We sell radio-control parts under our own brand and have them made under contract. Customers with model helicopters and small robots strip plastic servos, so we want an all-metal micro servo, with metal case and gears.

1. Volume: 10,000 a year.
2. It must drop into existing frames. The opening is 23.4 x 12.4 mm, with a lead notch 3.5 mm wide and 1.5 mm deep at the output end. M2 screws sit on a 28 x 7 mm pattern centred on the opening. The output axis is on the long centre line, 8.45 mm in from the nearest pair of holes.
3. Room: at most 36 mm long, 35 mm high, and 23 mm deep below the mounting face.
4. Mass: at most 25 g with its lead.
5. It takes our 25-tooth micro horns (4.9 mm spline, M2.5 screw), 10 to 20 mm in radius.
6. At 7.4 V: 0.363 N·m at stall and 1200 degrees per second unloaded. It must also run on 6.0 V.
7. It holds 0.6 kg on a 20 mm horn for as long as asked, in air up to 40 °C. It works from -15 to 70 °C; less holding torque is accepted above 40 °C.
8. Travel of at least 150 degrees for pulses of 800 to 2200 µs, at 333 Hz, through the usual three-way plug of 2.54 mm pitch.
9. Free play at the output: 1 degree at most.
10. A broken gear can be changed with hand tools, without soldering.
11. A tug on the lead must not reach the electrical joints.
12. Our bright red shows on the case, in a finish that does not flake.
13. Use is dry; no water protection is asked for.

The designer's answer:

**What the frame and the horn fix**

The opening allows a case of 23 x 12 mm with 0.2 mm clearance a side. The hole pattern puts the output axis 5.55 mm from the middle of the case.

Stall torque on the shortest horn gives the worst side load: 0.363 / 0.010 = 36 N at the spline. The lasting load is 0.6 kg x 9.81 x 0.020 m = 0.12 N·m. Stall is a load for moments; the lasting load sets the heat.

**A motor as wide as the case**

I choose a 12 mm coreless motor, upright at the end away from the output. On 7.4 V, bridge and wires leave it 1.75 A of its 1.9 A stall current, so it gives 4.1 x 1.75 / 1.9 = 3.8 mN·m.

A motor inside full 0.7 mm walls could be only 10.6 mm across. At equal length its torque falls at least with the square of the diameter, to 78%. The gear ratio would have to rise to win the torque back, and the speed would drop to about 1040 degrees per second. It loses.

The price is the case wall. The motor's bore breaks through both sides, so 3 mm slots remove the feather edges and show the can. At the end, 0.3 mm of wall remains, and beside the slots less than 0.2 mm.

**140:1 in four stages**

The stages are 8:33, 11:37, 11:37 and 11:33, in all 140:1. With about 92% per mesh, stall is 3.8 mN·m x 140 x 0.72 = 0.38 N·m. The target speed asks 200 x 140 = 28,000 rpm of the motor, which runs at 32,000 free and an estimated 29,700 against the gears' drag.

Three stages would need about 5.2:1 each. With an 11-tooth pinion the last wheel then has 57 teeth. At module 0.3 that is 17 mm across, in a room 10.6 mm wide. At module 0.18 it fits, but the roots carry about 1.6 times the stress.

Gears 1 and 3 share a middle pin. Gear 2 has its own pin, which falls only 0.7 mm from the motor's axis. It therefore stands on a bridge over the motor pinion, and gear 2 is hollow underneath to go over the pin's boss.

**Teeth and pins**

At stall the last mesh carries 0.363 / 0.00495 = 73 N over a 2.2 mm face. With a form factor near 0.3, the root sees 73 / (2.2 x 0.3 x 0.3) = 370 MPa. The worst root in the train is estimated at 490 MPa. That calls for case-hardened steel, 16MnCr5.

Each compound gear is metal injection moulded in one piece. The pinion's teeth run right up to the wheel or hub, which leaves a hob no run-out, and the yearly volume carries the moulds. The bores are broached before hardening and gauged after it.

The middle pin takes the forces of two meshes, about 110 N. Over the 6.75 mm between its seats that bends it with about 150 N·mm; on a 1.24 mm pin this is 150 / 0.187 = 800 MPa. A hardened bearing-steel dowel, which yields only above about 1500 MPa, bears it. Both pins are bonded in the deck and slip into the cover.

**An output carried on a post**

The output gear is one piece of steel: wheel, journal and spline. A 5 x 8 x 2 mm ball bearing sits in the cover. A 4 x 7 x 2 mm one sits inside the wheel, on a hollow post of the deck. Placed under the wheel instead, it would add 2 mm of height for nothing that the load needs.

The bearings' centres are 5.3 mm apart. With 36 N at the spline's end and 78 N at the teeth, the upper one carries at worst 36 x 10.2 / 5.3 + 18 = 88 N. With the two forces opposed, the lower one carries about 93 N. Their static ratings are 120 and 115 N. Plain bushes would add wear to a play budget that is already tight.

**Reading the angle**

A 5 kilohm potentiometer sits under the deck on the output axis, its bush in the post's reamed bore. A magnetic sensor would have to work beside steel gears and 10.7 mm from the axis of the motor's magnet.

A nylon key joins the sensor's shaft to the gear. It slides one way on the shaft's flats and the other way in a square socket, so it turns the sensor without play and passes on almost no side load.

**Three milled shells, one of them red**

The case splits into a cup, a middle body and a gear cover, all milled from 6061-T6. The middle body is anodised and dyed red, and the colour sits in the oxide. Die casting loses: the silicon in casting alloys greys the colour, and a 0.3 mm wall would hardly fill.

The middle body holds the motor's pilot, both pins and the post, so one piece sets the gear centres at the deck. Lips with 0.03 mm play a side locate both seams.

The ears are 1 mm thick. At worst one hole takes 36 x 11.2 / 7 / 2 = 29 N. At 2.5 mm from the root, over half an ear, that is 73 MPa, well within the alloy's yield strength of about 240 MPa.

**Board, heat and lead**

The board lies under the potentiometer, whose stiff pins pass through it. Its H-bridge is rated at 4 A: reversing at full speed draws 3.3 A, and 3.9 A at -15 °C. Two silicone pads carry the board's heat to the cup's side walls. A PET film insulates the floor under the motor's solder tags.

Holding 0.12 N·m takes about 0.57 A, or 0.57² x 3.9 ohms = 1.3 W in a cold winding, and more in a warm one. The controller cuts back at 110 °C.

The lead leaves through a rubber grommet, flush with the case. Its slot is 0.15 mm narrower than the cores, so it grips them.

**Building it and opening it**

1. Bond the pins, the motor and the potentiometer into the middle body.
2. Fit the board with its lead, and solder the pins and motor tags in the open.
3. Fit the cup with film, pads and grommet, then turn the deck up.
4. Drop in the key, two shims, gear 1, gear 2, the output gear with its bearing, gear 3 and the last shim.
5. Close the cover with its bearing, and drive four M1.2 x 20 screws through cover and middle body into the cup.

The gears come out in the reverse order, with the wiring untouched. The same screws hold the cup, so it must be kept pressed on while the cover is off. The motor and potentiometer are bonded and not meant to be changed.

**Check against the brief**

- Volume: the processes suit 10,000 a year.
- Frame: met; 23 x 12 mm case, 28 x 7 mm holes, axis 8.45 mm from the nearest pair. The folded lead, 3 x 1 mm, uses the notch of 3.5 x 1.5 mm.
- Room: met; 32 of 36 mm long, 31.5 of 35 mm high, 20.3 of 23 mm below the ears.
- Mass: met; motor 7.5 g, shells 7.5 g, gears 3.3 g and the rest 2.5 g make about 21 g of the 25 g allowed. The lead adds only about 6 g a metre.
- Horns: met for sockets up to 3.2 mm deep; 25 teeth, 4.9 mm, M2.5. From 3.5 mm a horn would rub on the boss. The horns have yet to be measured; deeper sockets need a longer spline.
- Stall torque and speed: 0.38 N·m and about 1270 degrees per second by calculation; to be tested, also on 6.0 V.
- Holding 0.6 kg at 40 °C: to be tested. At 70 °C I expect 0.09 N·m.
- Cold: at -15 °C a reversal leaves the bridge only 0.1 A to spare; to be tested. A reversal at full speed exceeds the plug's 3 A rating for milliseconds even in the warm. Both stay open until the controller limits the current of a reversal, which isn't in the model yet.
- Travel: laid out for 170 degrees. The controller's firmware sets the limits and reads the 333 Hz pulses, so both are to be tested; there is no hard stop.
- Plug: met, three-way at 2.54 mm.
- Play: not met by tolerances alone. It is 0.9 degrees at the middle of the limits, and an estimated quarter of servos exceed 1 degree as first built. Each is tested, and a failing one gets another third or output gear. A gear changed by the customer can bring the play back. Spare gears are therefore sorted into three sizes, and one to three dots, lasered on the output end of the middle body after the test, name the size it takes. For repaired servos the need still counts as missed: before release a trial has to set the limits of the three sizes, which the model doesn't have, and show whether they keep the play within 1 degree.
- Gear change: met for the three compound gears, and for the output gear if it is supplied with its bearing pressed in. Missed for the motor's pinion, as the motor is bonded and soldered. For this we could sell a spare from release on, at a large part of a servo's price: a middle body ready wired, with motor, potentiometer, board, lead, grommet and gears matched to it. It goes between the old cup and cover without soldering. The miss remains until the buyer has been asked and accepts this. Four screws open the case. They form their own threads, about 1.6 mm long, in aluminium, so the case will not stand many openings. A trial before release has to show how many; if they are too few for repairs, the screws must reach deeper into the cup.
- Lead pull: to be tested. Only friction in the grommet holds the lead; if it slips, the lead needs a crimped sleeve behind the grommet.
- Red finish: met in kind, as there is no paint to flake.
- Sealing: none. The side slots are open, which dry use allows.

design.py (build123d, millimetres) builds the pieces and their assembly, and ends with product, the parts list, where each made piece names the folder of its shop programs. Its other words: bodies: what moves as one, the first standing still; joins: how the copies of a body hold; joints: a tree, each at 0 in the pose drawn; couples: gears, screws, belts and cables; cables: drawn only; order: each copy with the way it comes from, and how far; show: about six seconds of the product at work; yearly: how many are made in a year; spec: the ratings, loads, sizes and flows of such a product; drives: what moves each axis; tools: tool points with their payload; tolerances: datums, sizes and fits that matter, by piece.

FILE: design.py
"""All-metal micro servo: a 12 mm coreless motor drives a 25-tooth spline through four spur stages, 140:1."""

import math
from typing import NamedTuple

from build123d import *

# Names that end in _Z are heights above the base; each piece has its own origin.

# ---- Case, outside
LENGTH, WIDTH, CORNER_R = 23, 12, 1
LOWER_SEAM_Z, UPPER_SEAM_Z, TOP_Z = 8.2, 19.3, 27.3
EDGE_BREAK = 0.15
COVER_CHAMFER = 0.7  # upright corners above the ears
BOSS_D, BOSS_Z, BOSS_HOLE_D = 9, 28, 5.2
EAR_SPAN, EAR_Z, EAR_T, EAR_R = 32, 20.3, 1, 0.5
EAR_HOLE_D, EAR_PITCH = 2.4, (28, 7)  # ISO 273 clearance for M2
EAR_NOTCH_W, EAR_NOTCH_DEPTH = 2.2, 3.4
SLOT_W, SLOT_Z, SLOT_TOP_Z = 3, 3, 18.3  # both side walls open where the motor fills the width
SIZE_DOT_D, SIZE_DOT_DEPTH, SIZE_DOT_PITCH, SIZE_DOT_Z = 0.6, 0.05, 1.2, 17.5  # lasered after the test for play: one to three dots name the size of spare gears; two are drawn

SCREW_D, SCREW_PITCH, SCREW_L = 1.2, 0.25, 20
SCREW_HEAD_D, SCREW_HEAD_H = 1.9, 0.6
SCREW_GRID = (20.8, 9.8)
SCREW_SEAT_Z, SCREW_POCKET_R = 26.3, 1.3
SCREW_HOLE_D, SCREW_PILOT_D, SCREW_PILOT_DEPTH = 1.4, 1.1, 3  # the usual hole for forming M1.2

# ---- Case, inside
WALL, FLOOR = 0.7, 0.8
ROOM_CHAMFER, ROOM_R = 2.5, 2.2  # solid corners round the screws
LIP_H, LIP_PLAY = 0.6, 0.03  # the lips that locate both seams, play a side
LEDGE = 0.6  # the cup's lip and the shoulder over the board
LEAD_IN, PIN_LEAD_IN, SMALL_BREAK = 0.3, 0.15, 0.1  # the second is on the pins' ends, and again on each hole that takes them in plain view
CEILING_Z = 25.5  # of the gear room
WELL_D, WELL_Z = 7.2, 19.2  # recess in the deck for the first wheel
TOWER_D, TOWER_Z = 4.6, 20.4  # bridges the motor pinion
PIN_BOSS_D, PIN_BOSS_Z = 3, 21.85  # stands on the tower, inside the second gear, and grips the outer pin
PINION_ROOM_D, PINION_ROOM_Z = 2.8, 20.05
NOSE_SEAT_D, NOSE_SEAT_Z = 3, 18.6  # reamed: it centres the motor, and so sets the first mesh
POST_FOOT_D, POST_BORE_D = 4.8, 2.5  # carries the lower bearing; its reamed bore centres the potentiometer
BAY_Z, REBATE_X = 15.8, 0  # ceiling of the electronics bay; where the board's rebate begins
SLOT_RUN_IN = 4.5  # the slots' round ends, from the centre line


class Gear(NamedTuple):
    """Involute teeth; shift, addendum, thinning and the generating rack's tip radius are in modules."""

    module: float
    teeth: int
    shift: float
    addendum: float = 1
    thinning: float = 0.06
    root_fillet: float = 0.38
    pressure_angle: float = 20

    @property
    def pitch_r(self):
        return self.module * self.teeth / 2

    @property
    def tip_r(self):
        return self.pitch_r + self.module * (self.addendum + self.shift)

    @property
    def root_r(self):
        return self.pitch_r - self.module * (1.25 - self.shift)


# At stall no root carries more than 490 MPa and no flank more than 1750; the lasting torque asks 160 and 970.
# The last mesh has the least backlash and the first the most: with the bores' play, 0.9 degrees at the spline at the middle of their limits.
# Each servo is tested for 1 degree at most and for tight spots; one that fails takes another third or output gear.
SHIFT, TOPPED = 0.4, 0.95  # keep eleven teeth free of undercut, and leave their tips a land
MOTOR_PINION = Gear(0.2, 8, 0.5, 0.85)  # comes fitted to the motor
WHEEL_1 = Gear(0.2, 33, -MOTOR_PINION.shift, thinning=0.16)
FINE_PINION, FINE_WHEEL = Gear(0.2, 11, SHIFT, TOPPED), Gear(0.2, 37, -SHIFT)  # second and third mesh
COARSE_PINION, OUTPUT_WHEEL = Gear(0.3, 11, SHIFT, TOPPED, thinning=0.025), Gear(0.3, 33, -SHIFT, thinning=0.025)
SPLINE = Gear(0.18, 25, 0.1, thinning=0, root_fillet=0, pressure_angle=30)  # 25T micro servo spline, 4.9 across

OUTPUT_X = 5.55
MIDDLE_PIN_X = OUTPUT_X - OUTPUT_WHEEL.pitch_r - COARSE_PINION.pitch_r
OUTER_PIN_X = MIDDLE_PIN_X - FINE_WHEEL.pitch_r - FINE_PINION.pitch_r
MOTOR_X = MIDDLE_PIN_X - WHEEL_1.pitch_r - MOTOR_PINION.pitch_r

# The pins stand on the floors of their seats in the deck, bonded upright in a jig, and slip into the cover.
MIDDLE_BORE_D, OUTER_BORE_D, BORE_PLAY = 1.25, 0.85, 0.01  # in the gears, the deck and the cover
MIDDLE_PIN_D, MIDDLE_PIN_L, MIDDLE_PIN_Z = MIDDLE_BORE_D - BORE_PLAY, 9, 17.9  # carries 110 N at stall
OUTER_PIN_D, OUTER_PIN_L, OUTER_PIN_Z = OUTER_BORE_D - BORE_PLAY, 6.5, 20.35
PIN_END_PLAY, GEAR_END_PLAY = 0.1, 0.15
SHIM_D, SHIM_BORE_D, SHIM_T = 2.5, 1.3, 0.1  # thrust washer behind each wheel
GEAR_NOSE_D, GEAR_NOSE_L = 1.8, 0.1  # plain collar on the end of each fine pinion
GEAR_1_L, GEAR_2_L, GEAR_3_L = 2.15, 4.8, 3.8
WHEEL_1_W, WHEEL_2_W, WHEEL_3_W = 0.55, 0.7, 1.4
GEAR_2_HUB_D, GEAR_2_HUB_L = 4.6, 2.3  # lifts the second pinion to the third wheel
GEAR_2_HOLLOW_D, GEAR_2_HOLLOW_L = 3.5, 1.4  # goes over the outer pin's boss
MOTOR_PINION_Z, MOTOR_PINION_L = 18.7, 1.2

# ---- Output gear and its bearings (bore, outside, width)
UPPER_BEARING, LOWER_BEARING = (5, 8, 2), (4, 7, 2)  # MR85 and MR74, greased; static ratings 120 and 115 N, against 90 N at stall on a 10 mm horn
UPPER_BEARING_Z, OUTPUT_END_PLAY = 25.6, 0.1  # the case screws never clamp the bearings
SEAT_D, RECESS_D = 8.02, 6.99  # retaining compound holds one outer ring in the cover; the other is pressed into the gear
JOURNAL_D, POST_D = 4.99, 3.995  # the inner rings slip on, and let the shaft find its line
RING_T, RING_GAP, CAGE_SINK = 0.4, 0.05, 0.15
OUTPUT_Z, OUTPUT_WHEEL_W = 20.3, 3.35
SHOULDER_D = 5.4  # the third wheel passes it on its way down
RELIEF_H, LOWER_RELIEF_D, UPPER_RELIEF_D = 0.1, 5.6, 6.4  # each shoulder touches one ring only
SPLINE_TOP_Z, SPLINE_END_D, SPLINE_END_R = 31.5, 3.55, 0.7  # the flat on its end, and the round outside that
HORN_SCREW_D, HORN_SCREW_PITCH, HORN_CSK_D = 2.5, 0.45, 2.9
HORN_TAP_DEPTH, HORN_DRILL_DEPTH = 4.5, 5.8

# ---- Nylon key, an Oldham disc: it turns the sensor without play, and passes it no side load or end float.
# It slides one way along its slot on the sensor's flats, and the other way on its ribs in the output gear's square socket.
SOCKET_W, SOCKET_R, SOCKET_DEPTH = 2.9, 0.5, 2
KEY, KEY_R, KEY_Z = (2.6, 2.8, 1.5), 0.5, 22.6
KEY_SLOT = (0.98, 1.8)
KEY_RIB_R, KEY_RIB_PITCH, KEY_RIB_CRUSH = 0.3, 1.3, 0.02

MOTOR_D, MOTOR_Z, MOTOR_CAP_H, MOTOR_TOP_Z, MOTOR_EDGE_R = 12, 3.1, 1.3, 17.6, 0.4
MOTOR_BORE_D, CUP_BORE_D = 12.04, 12.1  # room for the adhesive in the body; the cup stays clear
MOTOR_NOSE_D, MOTOR_NOSE_H, MOTOR_SHAFT_D = 2.99, 0.9, 0.8
CAN_WALL, CAN_LID, MAGNET_D, MAGNET_L = 0.7, 1, 8.6, 9.5
AIR_GAP, COIL_L, COIL_HUB_T, COMMUTATOR_D = 0.2, 10, 0.8, 2
MOTOR_TAG, MOTOR_TAG_AT = (1, 0.4, 1.2), (2, 3.5)  # solder tags under the end cap

# ---- Potentiometer, 5 kilohm
POT_D, POT_H, POT_FLAT, POT_PLAY = 8, 3, 3.4, 0.1  # the flat clocks it in its pocket
POT_BUSH_D, POT_BUSH_H = 2.48, 3
POT_SHAFT_D, POT_SHAFT_FLATS, POT_SHAFT_TOP_Z = 1.5, 1, 24.2
POT_ROTOR_D, POT_ROTOR_T, POT_SHELL = 6, 1, 0.8
POT_TERMINALS = (1, 4.2, 1)  # the block that holds its pins
POT_PIN_D, POT_PIN_X, POT_PIN_PITCH, POT_PIN_Z = 0.5, 3.75, 1.5, 7.9  # stiff pins, which reach through the board

# ---- Board, film, grommet and lead
BOARD_T, BOARD_PLAY, BOARD_END_PLAY, BOARD_MOTOR_GAP = 0.8, 0.1, 0.1, 0.25
LIP_Z = LOWER_SEAM_Z + LIP_H
BOARD_Z = LIP_Z + BOARD_END_PLAY  # the pads press it up against its shoulder
LEAD_PADS = [(2.4, -1.5), (2.4, 0), (2.4, 1.5)]  # ground, supply, signal
MOTOR_PADS = [(1.9, -MOTOR_TAG_AT[1]), (1.9, MOTOR_TAG_AT[1])]
POT_PADS = [(OUTPUT_X + POT_PIN_X, k * POT_PIN_PITCH) for k in (-1, 0, 1)]  # ground, wiper, 3.3 V
LEAD_HOLE_D, WIRE_HOLE_D, POT_HOLE_D = 0.7, 0.6, 0.8
FILM_T, FILM_MARGIN = 0.2, 0.3
PAD_W, PAD_T, PAD_R, PAD_X, PAD_SQUEEZE = 4, 1, 0.5, 5.2, 0.5  # soft gap pads on the cup's side walls carry the board's heat away
CORE_D, MOTOR_WIRE_D, LEAD_Z = 1, 0.7, 5.6
# The grommet lies flush, so the case drops into an opening of 23.4 x 12.4; that has a notch 3.5 wide and 1.5 deep for the folded lead.
NOTCH_W, NOTCH_Z, NOTCH_FLARE = 4.6, 4.2, 0.7  # the lead leaves the end of the cup, under the output
GROMMET_FLANGE, GROMMET_FLANGE_H = 0.8, 2.8  # it stays under the potentiometer's pins
GROMMET_RIM, GROMMET_SQUEEZE = 0.5, 0.5  # the middle body squeezes its web
LEAD_GRIP = 0.15  # the grommet's slot is narrower than the lead, and takes a pull off the solder joints
PLUG, PLUG_PITCH, PLUG_KEY = (14, 7.9, 2.6), 2.54, 0.7  # JR servo plug
PLUG_AT, PLUG_TURN, LEAD_BEND_R = (2, 16), 55, 3.6

TRAVEL = 85  # degrees each way for pulses of 800 to 2200 us; the controller limits it, and there is no hard stop

UP = (Align.CENTER, Align.CENTER, Align.MIN)
DOWN = (Align.CENTER, Align.CENTER, Align.MAX)
SCREW_PLACES = [(p.position.X, p.position.Y) for p in GridLocations(*SCREW_GRID, 2, 2)]
DECK_Z = UPPER_SEAM_Z + LIP_H
REBATE_Z = BOARD_Z + BOARD_T
POST_TOP_Z = OUTPUT_Z + LOWER_BEARING[2] - RELIEF_H
SOCKET_Z = OUTPUT_Z + LOWER_BEARING[2] + RELIEF_H
SHOULDER_Z = UPPER_BEARING_Z - OUTPUT_END_PLAY
SEAT_TOP_Z = UPPER_BEARING_Z + UPPER_BEARING[2]
JOURNAL_TOP_Z = BOSS_Z - OUTPUT_END_PLAY  # the plain journal fills the boss's hole, and grease seals the gap
END_WALL = WALL + LEDGE
# x, diameter, mouth and floor of each pin's seat
DECK_SEATS = [(MIDDLE_PIN_X, MIDDLE_BORE_D, WELL_Z, MIDDLE_PIN_Z), (OUTER_PIN_X, OUTER_BORE_D, PIN_BOSS_Z, OUTER_PIN_Z)]
COVER_SEATS = [(MIDDLE_PIN_X, MIDDLE_BORE_D, CEILING_Z, MIDDLE_PIN_Z + MIDDLE_PIN_L + PIN_END_PLAY),
               (OUTER_PIN_X, OUTER_BORE_D, CEILING_Z, OUTER_PIN_Z + OUTER_PIN_L + PIN_END_PLAY)]


# ---- Outlines that several pieces share
def case_outline():
    with BuildSketch() as outline:
        RectangleRounded(LENGTH, WIDTH, CORNER_R)
    return outline.sketch


def room_outline(inset=0.0, start=None):
    """The plan of the room inside the walls; with start, only the output end from that x on."""
    x, y = LENGTH / 2 - WALL - inset, WIDTH / 2 - WALL - inset
    cut = ROOM_CHAMFER - inset * (2 - math.sqrt(2))
    right = [(x - cut, -y), (x, cut - y), (x, y - cut), (x - cut, y)]
    left = [(-a, -b) for a, b in right] if start is None else [(start + inset, y), (start + inset, -y)]
    with BuildSketch() as outline:
        Polygon(*right, *left, align=None)
        fillet(outline.vertices(), ROOM_R - (inset if inset < LEDGE else 0))
    return outline.sketch


def bay_outline(inset=0.0):
    """The electronics bay: open to the motor, with a round end under it."""
    half = WIDTH / 2 - END_WALL - inset
    with BuildSketch() as outline:
        add(room_outline(LEDGE + inset))
        split(bisect_by=Plane.YZ.offset(MOTOR_X))
        with Locations((MOTOR_X, 0)):
            Circle(half)
    return outline.sketch


def tooth_side(gear):
    """Root fillet and flank as a rack with rounded tips generates them: (radius, degrees from the tooth's middle) from the root up."""
    angle, r, tip_round = math.radians(gear.pressure_angle), gear.pitch_r, gear.root_fillet * gear.module
    half = gear.module * (math.pi / 2 + 2 * gear.shift * math.tan(angle) - gear.thinning) / 2

    def cut_by(along, height, normal):
        """A point of the rack cuts when its normal passes through the pitch point."""
        lead = height / math.tan(normal)
        return math.hypot(r + height, lead), math.degrees((along - lead) / r + math.atan2(lead, r + height))

    centre_height = gear.root_r - r + tip_round
    centre_along = half - centre_height * math.tan(angle) + tip_round / math.cos(angle)
    normals = [math.pi / 2 - share * (math.pi / 2 - angle) for share in (0, 0.75)]
    root = [cut_by(centre_along - tip_round * math.cos(n), centre_height - tip_round * math.sin(n), n) for n in normals]
    low = centre_height - tip_round * math.sin(angle)
    high = (math.sqrt(gear.tip_r**2 - (r * math.cos(angle)) ** 2) - r * math.sin(angle)) * math.sin(angle)
    heights = [low + (high - low) * (k / 4) ** 0.75 for k in range(5)]
    flank = [cut_by(half - height * math.tan(angle), height, angle) for height in heights]
    return root + flank if tip_round else flank


def gear_outline(gear):
    """Involute teeth, the first one on +x. As in the mould's wire-cut cavity, arcs join the points."""
    points = tooth_side(gear)
    step, foot, tip = 360 / gear.teeth, points[0], points[-1]
    polar = lambda r, a: (r * math.cos(math.radians(a)), r * math.sin(math.radians(a)))
    with BuildSketch() as outline:
        with BuildLine():
            for at in (k * step for k in range(gear.teeth)):
                for side in (-1, 1):
                    for k in range(0, len(points) - 1, 2):
                        ThreePointArc(*[polar(r, at + side * a) for r, a in points[k:k + 3]])
                CenterArc((0, 0), tip[0], at - tip[1], 2 * tip[1])
                CenterArc((0, 0), foot[0], at + foot[1], step - 2 * foot[1])
        make_face()
    return outline.sketch


def notch_edge():
    """One flank of the lead's notch, from inside the cup out to the flared mouth: (x, y) points."""
    end, side = LENGTH / 2, NOTCH_W / 2
    return [(end - 2 * END_WALL, side), (end - NOTCH_FLARE, side), (end, side + NOTCH_FLARE)]


def notch_outline():
    with BuildSketch() as outline:
        Polygon(*[(x, -y) for x, y in notch_edge()], *reversed(notch_edge()), align=None)
    return outline.sketch


def slot_outline():
    with BuildSketch() as outline:
        for side in (-1, 1):
            SlotCenterPoint((MOTOR_X, side * WIDTH / 2), (MOTOR_X, side * SLOT_RUN_IN), SLOT_W)
    return outline.sketch


# ---- Case
def cup_lip_outline():
    with BuildSketch() as outline:
        add(room_outline(LIP_PLAY, start=REBATE_X))
        split(bisect_by=Plane.YZ.offset(REBATE_X + ROOM_R))
    return outline.sketch


def make_bottom_cup():
    """Origin: the middle of the base."""
    with BuildPart() as cup:
        extrude(case_outline(), LOWER_SEAM_Z)
        chamfer(cup.faces().sort_by(Axis.Z)[0].edges(), EDGE_BREAK)
        extrude(Plane.XY.offset(LOWER_SEAM_Z) * cup_lip_outline(), LIP_H)
        chamfer(cup.faces().sort_by(Axis.Z)[-1].edges(), LEAD_IN)
        extrude(Plane.XY.offset(FLOOR) * bay_outline(), BOARD_Z, mode=Mode.SUBTRACT)
        with Locations((MOTOR_X, 0, SLOT_Z)):
            Cylinder(CUP_BORE_D / 2, BOARD_Z, align=UP, mode=Mode.SUBTRACT)
            Box(SLOT_W, WIDTH, BOARD_Z, align=UP, mode=Mode.SUBTRACT)
        extrude(Plane.XY.offset(NOTCH_Z) * notch_outline(), BOARD_Z, dir=(0, 0, 1), mode=Mode.SUBTRACT)
        with Locations(*[(x, y, LOWER_SEAM_Z) for x, y in SCREW_PLACES]):
            CounterSinkHole(SCREW_PILOT_D / 2, SCREW_HOLE_D / 2, SCREW_PILOT_DEPTH, 90)
    return cup.part


def pot_outline(play=0.0):
    """The potentiometer's plan about its own axis, with the flat toward the motor."""
    with BuildSketch() as outline:
        Circle(POT_D / 2 + play)
        split(bisect_by=Plane.YZ.offset(-POT_FLAT - play))
        fillet(outline.vertices().group_by(Axis.X)[0], ROOM_R)
    return outline.sketch


def make_middle_body():
    """Origin: the middle of the lower seam."""
    z = lambda height: height - LOWER_SEAM_Z
    with BuildPart() as body:
        extrude(case_outline(), z(UPPER_SEAM_Z))
        # Gear deck: its edge is the lip for the cover
        extrude(Plane.XY.offset(z(UPPER_SEAM_Z)) * room_outline(LIP_PLAY), LIP_H)
        chamfer(body.faces().sort_by(Axis.Z)[-1].edges(), LEAD_IN)
        with Locations((OUTPUT_X, 0, z(DECK_Z))):
            Cylinder(POST_FOOT_D / 2, OUTPUT_Z - DECK_Z, align=UP)
            Cylinder(POST_D / 2, POST_TOP_Z - DECK_Z, align=UP)
        chamfer(body.faces().sort_by(Axis.Z)[-1].edges(), LEAD_IN)
        with Locations((MOTOR_X, 0, z(DECK_Z))):
            Cylinder(TOWER_D / 2, TOWER_Z - DECK_Z, align=UP)
        with Locations((OUTER_PIN_X, 0, z(TOWER_Z))):
            Cylinder(PIN_BOSS_D / 2, PIN_BOSS_Z - TOWER_Z, align=UP)
        with Locations((MIDDLE_PIN_X, 0, z(WELL_Z))):
            Cylinder(WELL_D / 2, PIN_BOSS_Z - WELL_Z, align=UP, mode=Mode.SUBTRACT)
        for x, seat_d, mouth_z, floor_z in DECK_SEATS:
            with Locations((x, 0, z(mouth_z))):
                Cone(seat_d / 2, seat_d / 2 + PIN_LEAD_IN, PIN_LEAD_IN, align=DOWN, mode=Mode.SUBTRACT)
                Cylinder(seat_d / 2, mouth_z - floor_z, align=DOWN, mode=Mode.SUBTRACT)
        # From below: motor seat, slots, electronics bay, board rebate and sensor pocket
        with Locations((MOTOR_X, 0, 0)):
            Cylinder(MOTOR_BORE_D / 2, z(MOTOR_TOP_Z), align=UP, mode=Mode.SUBTRACT)
            Cylinder(NOSE_SEAT_D / 2, z(NOSE_SEAT_Z), align=UP, mode=Mode.SUBTRACT)
            Cylinder(PINION_ROOM_D / 2, z(PINION_ROOM_Z), align=UP, mode=Mode.SUBTRACT)
        extrude(slot_outline(), z(SLOT_TOP_Z), dir=(0, 0, 1), mode=Mode.SUBTRACT)
        extrude(bay_outline(), z(BAY_Z), mode=Mode.SUBTRACT)
        extrude(room_outline(start=REBATE_X), z(REBATE_Z), mode=Mode.SUBTRACT)
        extrude(Pos(OUTPUT_X, 0) * pot_outline(POT_PLAY), z(MOTOR_TOP_Z), mode=Mode.SUBTRACT)
        with Locations((OUTPUT_X, 0, 0)):
            Cylinder(POST_BORE_D / 2, z(POST_TOP_Z), align=UP, mode=Mode.SUBTRACT)
        with Locations(*SCREW_PLACES):
            Cylinder(SCREW_HOLE_D / 2, z(UPPER_SEAM_Z), align=UP, mode=Mode.SUBTRACT)
        # Size mark, on the output end
        with Locations(*[(LENGTH / 2, side * SIZE_DOT_PITCH / 2, z(SIZE_DOT_Z)) for side in (-1, 1)]):
            Cylinder(SIZE_DOT_D / 2, 2 * SIZE_DOT_DEPTH, rotation=(0, 90, 0), mode=Mode.SUBTRACT)
    return body.part


def ear_outline():
    with BuildSketch() as outline:
        Rectangle(EAR_SPAN, WIDTH)
        with GridLocations(EAR_SPAN, 0, 2, 1):
            SlotOverall(2 * EAR_NOTCH_DEPTH, EAR_NOTCH_W, mode=Mode.SUBTRACT)
        tips = outline.vertices().group_by(Axis.X)
        fillet(tips[0] + tips[-1], EAR_R)
    return outline.sketch


def hood_outline():
    """The plan of the cover above the ears."""
    with BuildSketch() as outline:
        Rectangle(LENGTH, WIDTH)
        chamfer(outline.vertices(), COVER_CHAMFER)
    return outline.sketch


def screw_pockets():
    """Open to both outer faces, and round about the screw's head."""
    with BuildSketch() as outline:
        with GridLocations(SCREW_GRID[0] + 2 * SCREW_POCKET_R, SCREW_GRID[1] + 2 * SCREW_POCKET_R, 2, 2):
            RectangleRounded(4 * SCREW_POCKET_R, 4 * SCREW_POCKET_R, SCREW_POCKET_R)
    return outline.sketch


def make_gear_cover():
    """Origin: the middle of the upper seam."""
    z = lambda height: height - UPPER_SEAM_Z
    seat_w = SEAT_TOP_Z - CEILING_Z
    with BuildPart() as cover:
        extrude(case_outline(), z(EAR_Z))
        extrude(Plane.XY.offset(z(EAR_Z)) * ear_outline(), EAR_T)
        extrude(Plane.XY.offset(z(EAR_Z + EAR_T)) * hood_outline(), TOP_Z - EAR_Z - EAR_T)
        chamfer(cover.faces().sort_by(Axis.Z)[-1].edges(), EDGE_BREAK)
        with Locations((OUTPUT_X, 0, z(TOP_Z))):
            Cylinder(BOSS_D / 2, BOSS_Z - TOP_Z, align=UP)
        chamfer(cover.faces().sort_by(Axis.Z)[-1].edges(), SMALL_BREAK)
        extrude(Plane.XY.offset(z(SCREW_SEAT_Z)) * screw_pockets(), TOP_Z - SCREW_SEAT_Z, mode=Mode.SUBTRACT)
        with GridLocations(*EAR_PITCH, 2, 2):
            Cylinder(EAR_HOLE_D / 2, z(TOP_Z), align=UP, mode=Mode.SUBTRACT)
        with Locations(*SCREW_PLACES):
            Cylinder(SCREW_HOLE_D / 2, z(TOP_Z), align=UP, mode=Mode.SUBTRACT)
        # From below: gear room, stepped output bore and pin seats
        extrude(room_outline(), z(CEILING_Z), mode=Mode.SUBTRACT)
        with Locations((OUTPUT_X, 0, z(CEILING_Z))):
            Cone(SEAT_D / 2 + LEAD_IN, SEAT_D / 2, LEAD_IN, align=UP, mode=Mode.SUBTRACT)
            Cylinder(SEAT_D / 2, seat_w, align=UP, mode=Mode.SUBTRACT)
            Cylinder(UPPER_RELIEF_D / 2, seat_w + RELIEF_H, align=UP, mode=Mode.SUBTRACT)
            Cylinder(BOSS_HOLE_D / 2, BOSS_Z - CEILING_Z, align=UP, mode=Mode.SUBTRACT)
        for x, seat_d, mouth_z, floor_z in COVER_SEATS:
            with Locations((x, 0, z(mouth_z))):
                Cone(seat_d / 2 + LEAD_IN, seat_d / 2, LEAD_IN, align=UP, mode=Mode.SUBTRACT)
                Cylinder(seat_d / 2, floor_z - mouth_z, align=UP, mode=Mode.SUBTRACT)
    return cover.part


# ---- Gear train: teeth, pins and shims are greased for life
def wheel_and_pinion(wheel, width, pinion, length, nose=0):
    """Both in one. Origin: the back of the wheel."""
    with BuildPart() as gear:
        extrude(gear_outline(wheel), width, dir=(0, 0, 1))
        extrude(gear_outline(pinion), length - nose, dir=(0, 0, 1))
        if nose:
            with Locations((0, 0, length)):
                Cylinder(GEAR_NOSE_D / 2, nose, align=DOWN)
    return gear.part


def make_first_gear():
    with BuildPart() as gear:
        add(wheel_and_pinion(WHEEL_1, WHEEL_1_W, FINE_PINION, GEAR_1_L, GEAR_NOSE_L))
        Hole(MIDDLE_BORE_D / 2)
        Cone(MIDDLE_BORE_D / 2 + PIN_LEAD_IN, MIDDLE_BORE_D / 2, PIN_LEAD_IN, align=UP, mode=Mode.SUBTRACT)
    return gear.part


def make_second_gear():
    with BuildPart() as gear:
        add(wheel_and_pinion(FINE_WHEEL, WHEEL_2_W, FINE_PINION, GEAR_2_L, GEAR_NOSE_L))
        Cylinder(GEAR_2_HUB_D / 2, WHEEL_2_W + GEAR_2_HUB_L, align=UP)
        Cylinder(GEAR_2_HOLLOW_D / 2, GEAR_2_HOLLOW_L, align=UP, mode=Mode.SUBTRACT)
        Hole(OUTER_BORE_D / 2)
        with Locations((0, 0, GEAR_2_HOLLOW_L)):
            Cone(OUTER_BORE_D / 2 + PIN_LEAD_IN, OUTER_BORE_D / 2, PIN_LEAD_IN, align=UP, mode=Mode.SUBTRACT)
    return gear.part


def make_third_gear():
    """It goes on its pin pinion first."""
    with BuildPart() as gear:
        add(wheel_and_pinion(FINE_WHEEL, WHEEL_3_W, COARSE_PINION, GEAR_3_L))
        Hole(MIDDLE_BORE_D / 2)
        with Locations((0, 0, GEAR_3_L)):
            Cone(MIDDLE_BORE_D / 2, MIDDLE_BORE_D / 2 + PIN_LEAD_IN, PIN_LEAD_IN, align=DOWN, mode=Mode.SUBTRACT)
    return gear.part


def make_sensor_key():
    """The same either way up. Origin: the middle of its lower end."""
    with BuildPart() as key:
        with BuildSketch():
            RectangleRounded(*KEY[:2], KEY_R)
            with GridLocations(KEY_RIB_PITCH, SOCKET_W + 2 * (KEY_RIB_CRUSH - KEY_RIB_R), 2, 2):
                Circle(KEY_RIB_R)
            Rectangle(*KEY_SLOT, mode=Mode.SUBTRACT)
        extrude(amount=KEY[2])
        ends = key.faces().filter_by(Plane.XY)
        chamfer([edge for end in ends for edge in end.inner_wires()[0].edges()], SMALL_BREAK)
    return key.part


def make_output_gear():
    """Wheel, journal and spline in one. Origin: the underside of the wheel."""
    z = lambda height: height - OUTPUT_Z
    recess_l, spline_z, top = LOWER_BEARING[2], z(JOURNAL_TOP_Z), z(SPLINE_TOP_Z)
    with BuildPart() as gear:
        extrude(Plane.XY.offset(spline_z) * gear_outline(SPLINE), top - spline_z, dir=(0, 0, 1))
        # The spline's rounded end
        with BuildSketch(Plane.XZ):
            with Locations((SPLINE_END_D / 2, top - SPLINE_END_R)):
                Rectangle(2 * SPLINE_END_R, 2 * SPLINE_END_R, align=Align.MIN)
                Circle(SPLINE_END_R, mode=Mode.SUBTRACT)
        revolve(axis=Axis.Z, mode=Mode.SUBTRACT)
        with Locations((0, 0, spline_z)):
            Cone(JOURNAL_D / 2, (JOURNAL_D / 2 + SPLINE.tip_r) / 2, SMALL_BREAK, align=DOWN)
        Cylinder(JOURNAL_D / 2, spline_z - SMALL_BREAK, align=UP)
        Cylinder(SHOULDER_D / 2, z(SHOULDER_Z), align=UP)
        extrude(gear_outline(OUTPUT_WHEEL), OUTPUT_WHEEL_W, dir=(0, 0, 1))
        # Recess for the lower bearing, and the socket for the sensor key
        Cone(RECESS_D / 2 + LEAD_IN, RECESS_D / 2, LEAD_IN, align=UP, mode=Mode.SUBTRACT)
        Cylinder(RECESS_D / 2, recess_l, align=UP, mode=Mode.SUBTRACT)
        Cylinder(LOWER_RELIEF_D / 2, recess_l + RELIEF_H, align=UP, mode=Mode.SUBTRACT)
        with BuildSketch(Plane.XY.offset(z(SOCKET_Z))):
            RectangleRounded(SOCKET_W, SOCKET_W, SOCKET_R)
        extrude(amount=SOCKET_DEPTH, mode=Mode.SUBTRACT)
        chamfer(gear.faces().filter_by(Plane.XY).sort_by_distance((0, LOWER_RELIEF_D / 2 - LEAD_IN, z(SOCKET_Z)))[0].inner_wires()[0].edges(), LEAD_IN)
        # Tapped hole for the horn screw
        with Locations((0, 0, top)):
            CounterSinkHole(HORN_SCREW_D / 2, HORN_CSK_D / 2, HORN_TAP_DEPTH, 90)
            Hole((HORN_SCREW_D - HORN_SCREW_PITCH) / 2, HORN_DRILL_DEPTH)
    return gear.part


# ---- Board and soft pieces
def board_outline(play=BOARD_PLAY, motor_gap=BOARD_MOTOR_GAP):
    with BuildSketch() as outline:
        add(room_outline(play, start=REBATE_X))
        with Locations((MOTOR_X, 0)):
            Circle(MOTOR_D / 2 + motor_gap, mode=Mode.SUBTRACT)
    return outline.sketch


def make_control_board():
    """Origin: on its underside, over the middle of the base."""
    with BuildPart() as board:
        extrude(board_outline(), BOARD_T)
        with Locations(*LEAD_PADS):
            Hole(LEAD_HOLE_D / 2)
        with Locations(*MOTOR_PADS):
            Hole(WIRE_HOLE_D / 2)
        with Locations(*POT_PADS):
            Hole(POT_HOLE_D / 2)
    return board.part


def make_insulating_film():
    with BuildPart() as film:
        extrude(bay_outline(FILM_MARGIN), FILM_T)
    return film.part


def make_thermal_pad():
    """Flat, as it is cut; it stands on edge between the film and the board."""
    with BuildPart() as pad:
        with BuildSketch():
            RectangleRounded(PAD_W, BOARD_Z + PAD_SQUEEZE - FLOOR - FILM_T, PAD_R, align=(Align.CENTER, Align.MIN))
        extrude(amount=PAD_T)
    return pad.part


def lead_slot():
    with BuildSketch() as outline:
        with Locations((0, LEAD_Z - NOTCH_Z)):
            SlotOverall(3 * CORE_D, CORE_D - LEAD_GRIP)
    return outline.sketch


def make_grommet():
    """A flange inside the cup's end wall and a flare in its notch hold it. Origin: the middle of the notch's floor."""
    height, middle = LOWER_SEAM_Z - NOTCH_Z, LENGTH / 2 - END_WALL / 2
    with BuildPart() as grommet:
        with BuildSketch():
            add(Pos(-middle, 0) * notch_outline())
            Rectangle(END_WALL, NOTCH_W + 2 * GROMMET_RIM, mode=Mode.INTERSECT)
        extrude(amount=height)
        with Locations((-(END_WALL + GROMMET_FLANGE) / 2, 0)):
            Box(GROMMET_FLANGE, NOTCH_W + 2 * GROMMET_RIM, GROMMET_FLANGE_H, align=UP)
        fillet(grommet.edges().filter_by(Axis.Z).group_by(Axis.X)[0], GROMMET_RIM)
        Box(END_WALL - 2 * SMALL_BREAK, NOTCH_W, height + GROMMET_SQUEEZE, align=UP)
        extrude(Plane.YZ * lead_slot(), END_WALL + GROMMET_FLANGE, both=True, mode=Mode.SUBTRACT)
    return grommet.part


# ---- Bought parts
def make_case_screw():
    """Origin: under the head."""
    with BuildPart() as screw:
        Cylinder(SCREW_HEAD_D / 2, SCREW_HEAD_H, align=UP)
        fillet(screw.faces().sort_by(Axis.Z)[-1].edges(), 0.7 * SCREW_HEAD_H)
        Cylinder(SCREW_D / 2, SCREW_L, align=DOWN)
        chamfer(screw.faces().sort_by(Axis.Z)[0].edges(), SCREW_PITCH / 2)
        for turn in (0, 90):
            with BuildSketch(Plane.XZ.rotated((0, 0, turn))):
                Polygon((-SCREW_D / 2, SCREW_HEAD_H), (-SCREW_D / 8, 0), (SCREW_D / 8, 0), (SCREW_D / 2, SCREW_HEAD_H), align=None)
            extrude(amount=SCREW_D / 8, both=True, mode=Mode.SUBTRACT)
    return screw.part


def dowel_pin(diameter, length):
    with BuildPart() as pin:
        Cylinder(diameter / 2, length, align=UP)
        chamfer(pin.edges().filter_by(GeomType.CIRCLE), PIN_LEAD_IN)
    return pin.part


def make_middle_pin():
    return dowel_pin(MIDDLE_PIN_D, MIDDLE_PIN_L)


def make_outer_pin():
    return dowel_pin(OUTER_PIN_D, OUTER_PIN_L)


def make_thrust_shim():
    with BuildPart() as shim:
        Cylinder(SHIM_D / 2, SHIM_T, align=UP)
        Hole(SHIM_BORE_D / 2)
    return shim.part


def inner_ring(bearing):
    bore, _, width = bearing
    with BuildPart() as ring:
        Cylinder(bore / 2 + RING_T, width, align=UP)
        Hole(bore / 2)
    return ring.part


def outer_ring(bearing):
    """With the balls and their cage, as one ring."""
    bore, outside, width = bearing
    with BuildPart() as ring:
        Cylinder(outside / 2, width, align=UP)
        chamfer(ring.edges().filter_by(GeomType.CIRCLE), SMALL_BREAK)
        with Locations((0, 0, 0), (0, 0, width)):
            Cylinder(outside / 2 - RING_T, 2 * CAGE_SINK, mode=Mode.SUBTRACT)
        Hole(bore / 2 + RING_T + RING_GAP)
    return ring.part


def make_lower_bearing_inner_ring():
    return inner_ring(LOWER_BEARING)


def make_lower_bearing_outer_ring():
    return outer_ring(LOWER_BEARING)


def make_upper_bearing_inner_ring():
    return inner_ring(UPPER_BEARING)


def make_upper_bearing_outer_ring():
    return outer_ring(UPPER_BEARING)


def make_motor_can():
    """The steel can with its nose and the fixed magnet. Origin of the motor's parts: under the end cap."""
    top = MOTOR_TOP_Z - MOTOR_Z
    with BuildPart() as can:
        with Locations((0, 0, top)):
            Cylinder(MOTOR_D / 2, top - MOTOR_CAP_H, align=DOWN)
            fillet(can.faces().sort_by(Axis.Z)[-1].edges(), MOTOR_EDGE_R)
            Cylinder(MOTOR_NOSE_D / 2, MOTOR_NOSE_H, align=UP)
            chamfer(can.faces().sort_by(Axis.Z)[-1].edges(), LEAD_IN)
        with Locations((0, 0, top - CAN_LID)):
            Cylinder(MOTOR_D / 2 - CAN_WALL, top, align=DOWN, mode=Mode.SUBTRACT)
            Cylinder(MAGNET_D / 2, MAGNET_L, align=DOWN)
        Hole(MOTOR_SHAFT_D / 2 + RING_GAP / 2)
    return can.part


def make_motor_rotor():
    """Shaft, commutator, hub and the tubular coil."""
    hub_z = MOTOR_TOP_Z - MOTOR_Z - CAN_LID - MAGNET_L - 2 * AIR_GAP - COIL_HUB_T
    with BuildPart() as rotor:
        with Locations((0, 0, hub_z)):
            Cylinder(MOTOR_D / 2 - CAN_WALL - AIR_GAP, COIL_L, align=UP)
            Cylinder(COMMUTATOR_D / 2, hub_z - MOTOR_CAP_H, align=DOWN)
        with Locations((0, 0, hub_z + COIL_HUB_T)):
            Cylinder(MAGNET_D / 2 + AIR_GAP, COIL_L, align=UP, mode=Mode.SUBTRACT)
        with Locations((0, 0, hub_z)):
            Cylinder(MOTOR_SHAFT_D / 2, MOTOR_PINION_Z + MOTOR_PINION_L - MOTOR_Z - hub_z, align=UP)
    return rotor.part


def make_motor_pinion():
    """Hobbed, hardened and pressed on by the motor's maker, flush with the shaft's end."""
    with BuildPart() as piece:
        extrude(gear_outline(MOTOR_PINION), MOTOR_PINION_L, dir=(0, 0, 1))
        Hole(MOTOR_SHAFT_D / 2)
    return piece.part


def make_motor_end_cap():
    """Holds the brushes, and carries the two solder tags."""
    with BuildPart() as cap:
        Cylinder(MOTOR_D / 2, MOTOR_CAP_H, align=UP)
        chamfer(cap.faces().sort_by(Axis.Z)[0].edges(), LEAD_IN)
        Cylinder(MOTOR_D / 2 - CAN_WALL, MOTOR_CAP_H + CAN_LID, align=UP)
        with Locations((0, 0, MOTOR_CAP_H - RING_GAP)):
            Cylinder(MAGNET_D / 2, 2 * CAN_LID, align=UP, mode=Mode.SUBTRACT)
        with Locations(*[(MOTOR_TAG_AT[0], side * MOTOR_TAG_AT[1]) for side in (-1, 1)]):
            Box(*MOTOR_TAG, align=DOWN)
    return cap.part


def make_potentiometer():
    """Origin: the middle of the face that seats under the deck."""
    with BuildPart() as pot:
        extrude(pot_outline(), -POT_H)
        chamfer(pot.faces().sort_by(Axis.Z)[-1].edges(), LEAD_IN)
        Cylinder(POT_BUSH_D / 2, POT_BUSH_H, align=UP)
        chamfer(pot.faces().sort_by(Axis.Z)[-1].edges(), LEAD_IN)
        with Locations((0, 0, -POT_SHELL)):
            Cylinder(POT_ROTOR_D / 2 + AIR_GAP, POT_ROTOR_T + 2 * RING_GAP, align=DOWN, mode=Mode.SUBTRACT)
            Cylinder(POT_SHAFT_D / 2 + RING_GAP / 2, POT_SHELL + POT_BUSH_H, align=UP, mode=Mode.SUBTRACT)
        with Locations((POT_PIN_X, 0, -POT_H)):
            Box(*POT_TERMINALS, align=UP)
        with Locations(*[(x - OUTPUT_X, y, -POT_H) for x, y in POT_PADS]):
            Cylinder(POT_PIN_D / 2, MOTOR_TOP_Z - POT_H - POT_PIN_Z, align=DOWN)
        chamfer(pot.edges().group_by(Axis.Z)[0], PIN_LEAD_IN)
    return pot.part


def make_potentiometer_shaft():
    """With the wiper's carrier at its foot, and two flats at its tip, on whose shoulders the key sits."""
    top = POT_SHAFT_TOP_Z - MOTOR_TOP_Z
    with BuildPart() as shaft:
        with Locations((0, 0, -POT_SHELL - RING_GAP)):
            Cylinder(POT_ROTOR_D / 2, POT_ROTOR_T, align=DOWN)
            Cylinder(POT_SHAFT_D / 2, top + POT_SHELL + RING_GAP, align=UP)
        with Locations(*[(side * POT_SHAFT_FLATS, 0, KEY_Z - MOTOR_TOP_Z) for side in (-1, 1)]):
            Box(POT_SHAFT_FLATS, POT_SHAFT_D, top, align=UP, mode=Mode.SUBTRACT)
        chamfer(shaft.faces().sort_by(Axis.Z)[-1].edges(), LEAD_IN - SMALL_BREAK)
    return shaft.part


def make_lead_plug():
    """Two chamfered edges key it. Origin: on the floor, where the lead enters."""
    length, _, height = PLUG
    with BuildPart() as plug:
        Box(*PLUG, align=(Align.MIN, Align.CENTER, Align.MIN))
        chamfer(plug.edges().filter_by(Axis.X).group_by(Axis.Z)[-1], PLUG_KEY)
        for y in (-PLUG_PITCH, 0, PLUG_PITCH):
            with Locations((0, y, height / 2), (length, y, height / 2)):
                Box(length / 3, CORE_D, CORE_D, mode=Mode.SUBTRACT)
            with Locations((0.6 * length, y, height)):
                Box(length / 5, CORE_D, height / 3, mode=Mode.SUBTRACT)
    return plug.part

GEAR_1_Z, GEAR_2_Z, GEAR_3_TOP_Z = WELL_Z + SHIM_T, PIN_BOSS_Z + SHIM_T - GEAR_2_HOLLOW_L, CEILING_Z - GEAR_END_PLAY - SHIM_T
PLUG_PLACE = Location((*PLUG_AT, 0), (0, 0, PLUG_TURN))
SHIM_PLACES = [(MIDDLE_PIN_X, 0, WELL_Z), (OUTER_PIN_X, 0, PIN_BOSS_Z), (MIDDLE_PIN_X, 0, GEAR_3_TOP_Z)]

if __name__ == "__main__":
    screw, shim, pad = make_case_screw(), make_thrust_shim(), make_thermal_pad()
    assembly = Compound(children=[
        Location((0, 0, 0)) * make_bottom_cup(),  # Bottom cup-1
        Location((0, 0, LOWER_SEAM_Z)) * make_middle_body(),  # Middle body-1
        Location((0, 0, UPPER_SEAM_Z)) * make_gear_cover(),  # Gear cover-1
        *[Location((x, y, SCREW_SEAT_Z)) * screw for x, y in SCREW_PLACES],  # Case screw
        Location((MOTOR_X, 0, MOTOR_Z)) * make_motor_can(),  # Motor can-1
        Location((MOTOR_X, 0, MOTOR_Z)) * make_motor_end_cap(),  # Motor end cap-1
        Location((MOTOR_X, 0, MOTOR_Z)) * make_motor_rotor(),  # Motor rotor-1
        Location((MOTOR_X, 0, MOTOR_PINION_Z)) * make_motor_pinion(),  # Motor pinion-1
        Location((MIDDLE_PIN_X, 0, MIDDLE_PIN_Z)) * make_middle_pin(),  # Middle pin-1
        Location((OUTER_PIN_X, 0, OUTER_PIN_Z)) * make_outer_pin(),  # Outer pin-1
        *[Location(place) * shim for place in SHIM_PLACES],  # Thrust shim
        Location((MIDDLE_PIN_X, 0, GEAR_1_Z)) * make_first_gear(),  # First gear-1
        Location((OUTER_PIN_X, 0, GEAR_2_Z)) * make_second_gear(),  # Second gear-1
        Location((MIDDLE_PIN_X, 0, GEAR_3_TOP_Z), (180, 0, 0)) * make_third_gear(),  # Third gear-1
        Location((OUTPUT_X, 0, OUTPUT_Z)) * make_output_gear(),  # Output gear-1
        Location((OUTPUT_X, 0, KEY_Z)) * make_sensor_key(),  # Sensor key-1
        Location((OUTPUT_X, 0, OUTPUT_Z)) * make_lower_bearing_inner_ring(),  # Lower bearing inner ring-1
        Location((OUTPUT_X, 0, OUTPUT_Z)) * make_lower_bearing_outer_ring(),  # Lower bearing outer ring-1
        Location((OUTPUT_X, 0, UPPER_BEARING_Z)) * make_upper_bearing_inner_ring(),  # Upper bearing inner ring-1
        Location((OUTPUT_X, 0, UPPER_BEARING_Z)) * make_upper_bearing_outer_ring(),  # Upper bearing outer ring-1
        Location((OUTPUT_X, 0, MOTOR_TOP_Z)) * make_potentiometer(),  # Potentiometer-1
        Location((OUTPUT_X, 0, MOTOR_TOP_Z)) * make_potentiometer_shaft(),  # Potentiometer shaft-1
        Location((0, 0, BOARD_Z)) * make_control_board(),  # Control board-1
        Location((0, 0, FLOOR)) * make_insulating_film(),  # Insulating film-1
        *[Location((PAD_X, y, FLOOR + FILM_T), (90, 0, 0)) * pad for y in (WIDTH / 2 - END_WALL, PAD_T + END_WALL - WIDTH / 2)],  # Thermal pad
        Location((LENGTH / 2 - END_WALL / 2, 0, NOTCH_Z)) * make_grommet(),  # Grommet-1
        PLUG_PLACE * make_lead_plug(),  # Lead plug-1
    ])


# ---- Wiring
def lead_core(k):
    """Core k (-1, 0, 1) of the flat lead: down from its pad, out through the grommet, on edge behind the case, and flat into the plug."""
    pad_x, pad_y = LEAD_PADS[k + 1]
    out_x, back_y, side = LENGTH / 2 + GROMMET_FLANGE / 2, 2 * LEAD_BEND_R, k * CORE_D
    plug = Plane(PLUG_PLACE)
    way = [((pad_x, pad_y, BOARD_Z + BOARD_T / 2), (0, 0, -1)),
           ((pad_x + LEAD_BEND_R, side, LEAD_Z), (1, 0, 0)),
           ((out_x, side, LEAD_Z), (1, 0, 0)),
           ((out_x + LEAD_BEND_R, LEAD_BEND_R, LEAD_Z - side), (0, 1, 0)),
           ((out_x, back_y, LEAD_Z - side), (-1, 0, 0)),
           ((PLUG_AT[0], back_y, 1.5 * CORE_D - side), (-1, 0, 0)),
           (plug.from_local_coords((-CORE_D, -k * PLUG_PITCH, PLUG[2] / 2)), plug.x_dir),
           (plug.from_local_coords((2 * CORE_D, -k * PLUG_PITCH, PLUG[2] / 2)), plug.x_dir)]
    return [["case", list(at), list(heading)] for at, heading in way]


def motor_wire(pad):
    x, y = pad
    bend, tag_z = 3.2 * MOTOR_WIRE_D, MOTOR_Z - 0.7 * MOTOR_TAG[2]
    return [["case", [MOTOR_X + MOTOR_TAG_AT[0] + MOTOR_TAG[0] / 2, y, tag_z], [1, 0, 0]], ["case", [x - bend, y, tag_z], [1, 0, 0]],
            ["case", [x, y, tag_z + bend], [0, 0, 1]], ["case", [x, y, BOARD_Z], [0, 0, 1]]]


MOTOR = "1215 coreless DC motor, 12 mm, 7.4 V, 1.9 A stall, 4.1 mN m, 32000 rpm, with hardened 8-tooth module 0.2 pinion"
POT = "potentiometer 5k, 8 mm servo type, 330 degrees, no end stops, long pins"
MR85, MR74 = "ball bearing MR85 5x8x2", "ball bearing MR74 4x7x2, class P5, radial play MC4"
ALUMINIUM, STEEL = "aluminium 6061-T6", "case-hardening steel 16MnCr5"
hinge = lambda name, body, x, z: {"name": name, "type": "hinge", "on": "case", "moves": body, "at": [x, 0, z], "axis": [0, 0, 1]}
ABOVE, BELOW = [0, 0, 1], [0, 0, -1]
SEAT_SIZE, BORE_SIZE, AXIS_PLACE = [0, 0.02], [-0.005, 0.016], 0.03  # limits of the pins' seats and of the gears' bores; zone of each axis
RECESS_SIZE = [0, 0.005]  # limits of the ground recess: it grips every outer ring of class P5, and leaves the balls their play
axis_at = lambda x, z, d, size: {"at": [x, 0, z], "d": d, "size": size, "position": AXIS_PLACE}
pin_seats = lambda seats, origin_z: [axis_at(x, (mouth_z + floor_z) / 2 - origin_z, d, SEAT_SIZE) for x, d, mouth_z, floor_z in seats]
ON_POST, IN_NOSE_SEAT = [OUTPUT_X + POST_D / 2, 0, POST_TOP_Z - 2 * LEAD_IN - LOWER_SEAM_Z], NOSE_SEAT_Z - LEAD_IN - LOWER_SEAM_Z
gear_bore = lambda z, d: {"features": [{"at": [0, 0, z], "d": d, "size": BORE_SIZE, "ra": 0.4}]}

product = {
    "name": "All-metal micro servo",
    "yearly": 10000,
    "pieces": {
        "Bottom cup": {"folder": "bottom_cup", "material": ALUMINIUM, "finish": "aluminium"},
        "Middle body": {"folder": "middle_body", "material": ALUMINIUM, "finish": "#c8201c anodised aluminium"},
        "Gear cover": {"folder": "gear_cover", "material": ALUMINIUM, "finish": "aluminium"},
        "First gear": {"folder": "first_gear", "material": STEEL, "finish": "steel"},
        "Second gear": {"folder": "second_gear", "material": STEEL, "finish": "steel"},
        "Third gear": {"folder": "third_gear", "material": STEEL, "finish": "steel"},
        "Output gear": {"folder": "output_gear", "material": STEEL, "finish": "#77736f nickel plated steel"},
        "Sensor key": {"folder": "sensor_key", "material": "PA6", "finish": "white plastic"},
        "Control board": {"folder": "control_board", "material": "FR4", "finish": "green plastic"},
        "Insulating film": {"folder": "insulating_film", "material": "PET", "finish": "#c98a1e plastic"},
        "Thermal pad": {"folder": "thermal_pad", "material": "silicone", "finish": "#8fa8c8 rubber"},
        "Grommet": {"folder": "grommet", "material": "rubber NBR", "finish": "black rubber"},
        "Case screw": {"bought": f"M{SCREW_D}x{SCREW_L} self-tapping pan head screw, cross recess, nickel plated, thread lock", "material": "steel", "finish": "nickel",
                       "threads": [{"male": True, "d": SCREW_D, "pitch": -SCREW_PITCH, "from": [0, 0, 0], "to": [0, 0, -SCREW_L]}]},
        "Middle pin": {"bought": f"dowel pin {MIDDLE_PIN_D:g} x {MIDDLE_PIN_L}, hardened and ground", "material": "bearing steel 100Cr6", "finish": "steel"},
        "Outer pin": {"bought": f"dowel pin {OUTER_PIN_D:g} x {OUTER_PIN_L}, hardened and ground", "material": "bearing steel 100Cr6", "finish": "steel"},
        "Thrust shim": {"bought": f"thrust washer {SHIM_BORE_D} x {SHIM_D} x {SHIM_T}, phosphor bronze", "material": "phosphor bronze", "finish": "bronze"},
        "Motor can": {"bought": MOTOR, "material": "steel", "finish": "nickel", "grams": 6.2},
        "Motor end cap": {"bought": MOTOR, "material": "PA6", "finish": "black plastic", "grams": 0.3},
        "Motor rotor": {"bought": MOTOR, "material": "copper", "finish": "copper", "grams": 1.0},
        "Motor pinion": {"bought": MOTOR, "material": STEEL, "finish": "steel", "grams": 0.02},
        "Lower bearing inner ring": {"bought": MR74, "material": "bearing steel 100Cr6", "finish": "steel", "grams": 0.08},
        "Lower bearing outer ring": {"bought": MR74, "material": "bearing steel 100Cr6", "finish": "steel", "grams": 0.15},
        "Upper bearing inner ring": {"bought": MR85, "material": "bearing steel 100Cr6", "finish": "steel", "grams": 0.09},
        "Upper bearing outer ring": {"bought": MR85, "material": "bearing steel 100Cr6", "finish": "steel", "grams": 0.17},
        "Potentiometer": {"bought": POT, "material": "PBT-GF30", "finish": "blue plastic", "grams": 0.25},
        "Potentiometer shaft": {"bought": POT, "material": "brass", "finish": "brass", "grams": 0.15},
        "Lead plug": {"bought": "JR connector, 3-way, 2.54 mm, 7.4 V 3 A, on a 26 AWG power and signal lead", "material": "PA6", "finish": "black plastic", "grams": 0.4},
    },
    "bodies": {
        "case": ["Middle body-1"],
        "output": ["Output gear-1", "Upper bearing inner ring-1", "Lower bearing outer ring-1", "Sensor key-1", "Potentiometer shaft-1"],
        "gear 3": ["Third gear-1"],
        "gear 2": ["Second gear-1"],
        "gear 1": ["First gear-1"],
        "rotor": ["Motor rotor-1", "Motor pinion-1"],
    },
    "joins": [
        ["Middle pin-1", "Middle body-1", "glue"],
        ["Outer pin-1", "Middle body-1", "glue"],
        ["Upper bearing outer ring-1", "Gear cover-1", "glue"],
        ["Lower bearing outer ring-1", "Output gear-1", "press"],
        ["Motor can-1", "Middle body-1", "glue"],
        ["Potentiometer-1", "Middle body-1", "glue"],
        ["Potentiometer-1", "Control board-1", "solder"],
        # Film and pads stick by their own adhesive backing
        ["Insulating film-1", "Bottom cup-1", "glue"],
        *[[f"Thermal pad-{k}", "Bottom cup-1", "glue"] for k in (1, 2)],
    ],
    # The gears' bores are gauged after hardening
    "tolerances": {
        "Middle body": {"general": "ISO 2768-mK", "datums": [[0, (WALL - WIDTH) / 2, UPPER_SEAM_Z - LOWER_SEAM_Z], ON_POST, [MOTOR_X, 0, IN_NOSE_SEAT]],
                        "features": [{"at": ON_POST, "size": "h7"}, axis_at(MOTOR_X, IN_NOSE_SEAT, NOSE_SEAT_D, "H7"), *pin_seats(DECK_SEATS, LOWER_SEAM_Z)]},
        "Gear cover": {"general": "ISO 2768-mK", "features": pin_seats(COVER_SEATS, UPPER_SEAM_Z)},
        "First gear": gear_bore(GEAR_1_L / 2, MIDDLE_BORE_D),
        "Second gear": gear_bore(GEAR_2_L / 2, OUTER_BORE_D),
        "Third gear": gear_bore(GEAR_3_L / 2, MIDDLE_BORE_D),
        "Output gear": {"features": [{"at": [0, 0, LOWER_BEARING[2] / 2], "d": RECESS_D, "size": RECESS_SIZE, "ra": 0.4}]},
    },
    "joints": [
        {**hinge("output", "output", OUTPUT_X, UPPER_BEARING_Z), "range": [-TRAVEL, TRAVEL]},
        hinge("gear 3", "gear 3", MIDDLE_PIN_X, GEAR_3_TOP_Z - GEAR_3_L / 2),
        hinge("gear 2", "gear 2", OUTER_PIN_X, GEAR_2_Z + GEAR_2_L / 2),
        hinge("gear 1", "gear 1", MIDDLE_PIN_X, GEAR_1_Z + GEAR_1_L / 2),
        hinge("rotor", "rotor", MOTOR_X, MOTOR_TOP_Z),
    ],
    "couples": [
        {"follows": "gear 3", "drive": "output", "ratio": -OUTPUT_WHEEL.teeth / COARSE_PINION.teeth, "between": ["Third gear-1", "Output gear-1"]},
        {"follows": "gear 2", "drive": "gear 3", "ratio": -FINE_WHEEL.teeth / FINE_PINION.teeth, "between": ["Second gear-1", "Third gear-1"]},
        {"follows": "gear 1", "drive": "gear 2", "ratio": -FINE_WHEEL.teeth / FINE_PINION.teeth, "between": ["First gear-1", "Second gear-1"]},
        {"follows": "rotor", "drive": "gear 1", "ratio": -WHEEL_1.teeth / MOTOR_PINION.teeth, "between": ["Motor pinion-1", "First gear-1"]},
    ],
    # At 7.4 V the bridge and the wires leave the motor 1.75 A, which gives 0.38 N m at stall.
    # The rated torque lasts in air up to 40 C, with the winding under 110 C; in hotter air the board eases off, to 0.09 N m at 70 C.
    # Against the drag of its own gears it turns 60 degrees within 0.05 s at 7.4 V, and within 0.06 s at 6.0 V.
    "drives": [{"joint": "output", "by": ["Motor can-1", "Motor rotor-1"], "rated": 0.12, "peak": 0.363, "speed": 1200, "brake": False}],
    "tools": [{"on": "Output gear-1", "at": [OUTPUT_X, 0, SPLINE_TOP_Z], "payload_kg": 0.6}],
    # Rails: VIN, 6.0 to 7.4 V, 1.75 A at stall and 3.9 A at most for the milliseconds of a reversal, from the host through the plug and the lead
    #   (brown ground, red supply) to J1; 3.3 V and 10 mA from the regulator U2, for the controller U1, the bridge's logic and the sensors.
    # Motor, 1.75 A at stall; reversed at full speed 3.3 A, or 3.9 A at -15 C: H-bridge U3 (4 A), through the red and black wires from M1.
    # Potentiometer: an analogue input of U1, by its own three pins at RV1.
    # Thermistor R3, at the board's rim on the case: an analogue input of U1. To it U1 adds the winding's rise, from duty and shaft speed,
    #   and cuts the duty back at 110 C; after one second of stall it gives no more than the lasting 0.57 A.
    # Command, 800 to 2200 us at 333 Hz: the orange core, through R1 to a timer input of U1. The centre trim is stored in U1 through the same core.
    # There is no brake, switch or stop input; the host stops the servo by cutting VIN.
    "cables": [
        *[{"d": CORE_D, "finish": f"{colour} plastic", "through": lead_core(k)} for k, colour in ((-1, "brown"), (0, "red"), (1, "orange"))],
        *[{"d": MOTOR_WIRE_D, "finish": f"{colour} plastic", "through": motor_wire(pad)} for pad, colour in zip(MOTOR_PADS, ("red", "black"))],
    ],
    "order": [
        {"put": ["Middle body-1"]},
        {"put": ["Middle pin-1", "Outer pin-1"], "from": ABOVE, "travel": 6},
        # Open side up. The board comes with the lead and the motor wires soldered on, and the grommet riding on the lead. It drops over the
        # potentiometer's pins, which stand clear of the seam; they and the motor's tags are then soldered in the open
        {"put": ["Motor can-1", "Motor end cap-1", "Motor rotor-1", "Motor pinion-1"], "from": BELOW, "travel": 15},
        {"put": ["Potentiometer-1", "Potentiometer shaft-1"], "from": BELOW, "travel": 18},
        {"put": ["Lead plug-1"], "from": ABOVE, "travel": 10},
        {"put": ["Control board-1"], "from": BELOW, "travel": 10},
        {"group": "cup", "steps": [
            {"put": ["Bottom cup-1"]},
            {"put": ["Insulating film-1"], "from": ABOVE, "travel": 10},
            {"put": ["Thermal pad-1", "Thermal pad-2"], "from": ABOVE, "travel": 10},
            {"put": ["Grommet-1"], "from": ABOVE, "travel": 6}]},
        {"put": ["@cup"], "from": BELOW, "travel": 10},
        # Deck up, in a nest. Each piece drops on alone; the output has no stop, so its socket may take the key in any of four ways
        {"put": ["Sensor key-1"], "from": ABOVE, "travel": 5},
        {"put": ["Thrust shim-1", "Thrust shim-2"], "from": ABOVE, "travel": 10},
        {"put": ["First gear-1"], "from": ABOVE, "travel": 10},
        {"put": ["Second gear-1"], "from": ABOVE, "travel": 10},
        {"group": "output", "steps": [
            {"put": ["Output gear-1"]},
            {"put": ["Lower bearing inner ring-1", "Lower bearing outer ring-1"], "from": BELOW, "travel": 4}]},
        {"put": ["@output"], "from": ABOVE, "travel": 10},
        {"put": ["Third gear-1"], "from": ABOVE, "travel": 12},
        {"put": ["Thrust shim-3"], "path": [[0, 0, 10]]},
        {"group": "cover", "steps": [
            {"put": ["Gear cover-1"]},
            {"put": ["Upper bearing inner ring-1", "Upper bearing outer ring-1"], "from": BELOW, "travel": 10}]},
        {"put": ["@cover"], "from": ABOVE, "travel": 15},
        {"put": [f"Case screw-{k}" for k in (1, 2, 3, 4)], "from": ABOVE, "travel": 25},
    ],
    "show": [
        {"move": {"output": TRAVEL}, "seconds": 1.2},
        {"move": {"output": -TRAVEL}, "seconds": 2},
        {"move": {"output": 30}, "seconds": 1},
        {"move": {"output": -30}, "seconds": 0.8},
        {"move": {"output": 0}, "seconds": 1},
    ],
    "spec": {"grams": 20, "size": [EAR_SPAN, None, SPLINE_TOP_Z], "volts": 7.4, "celsius": [-15, 70], "mates": [["Output gear-1", f"M{HORN_SCREW_D}"]],
             # Stall torque, and its force on a horn of 20 mm radius
             "loads": [{"joint": "output", "newton_metres": 0.363}, {"on": "Output gear-1", "newtons": 18, "way": [0, 1, 0], "at": [OUTPUT_X, 0, SPLINE_TOP_Z]}]},
}
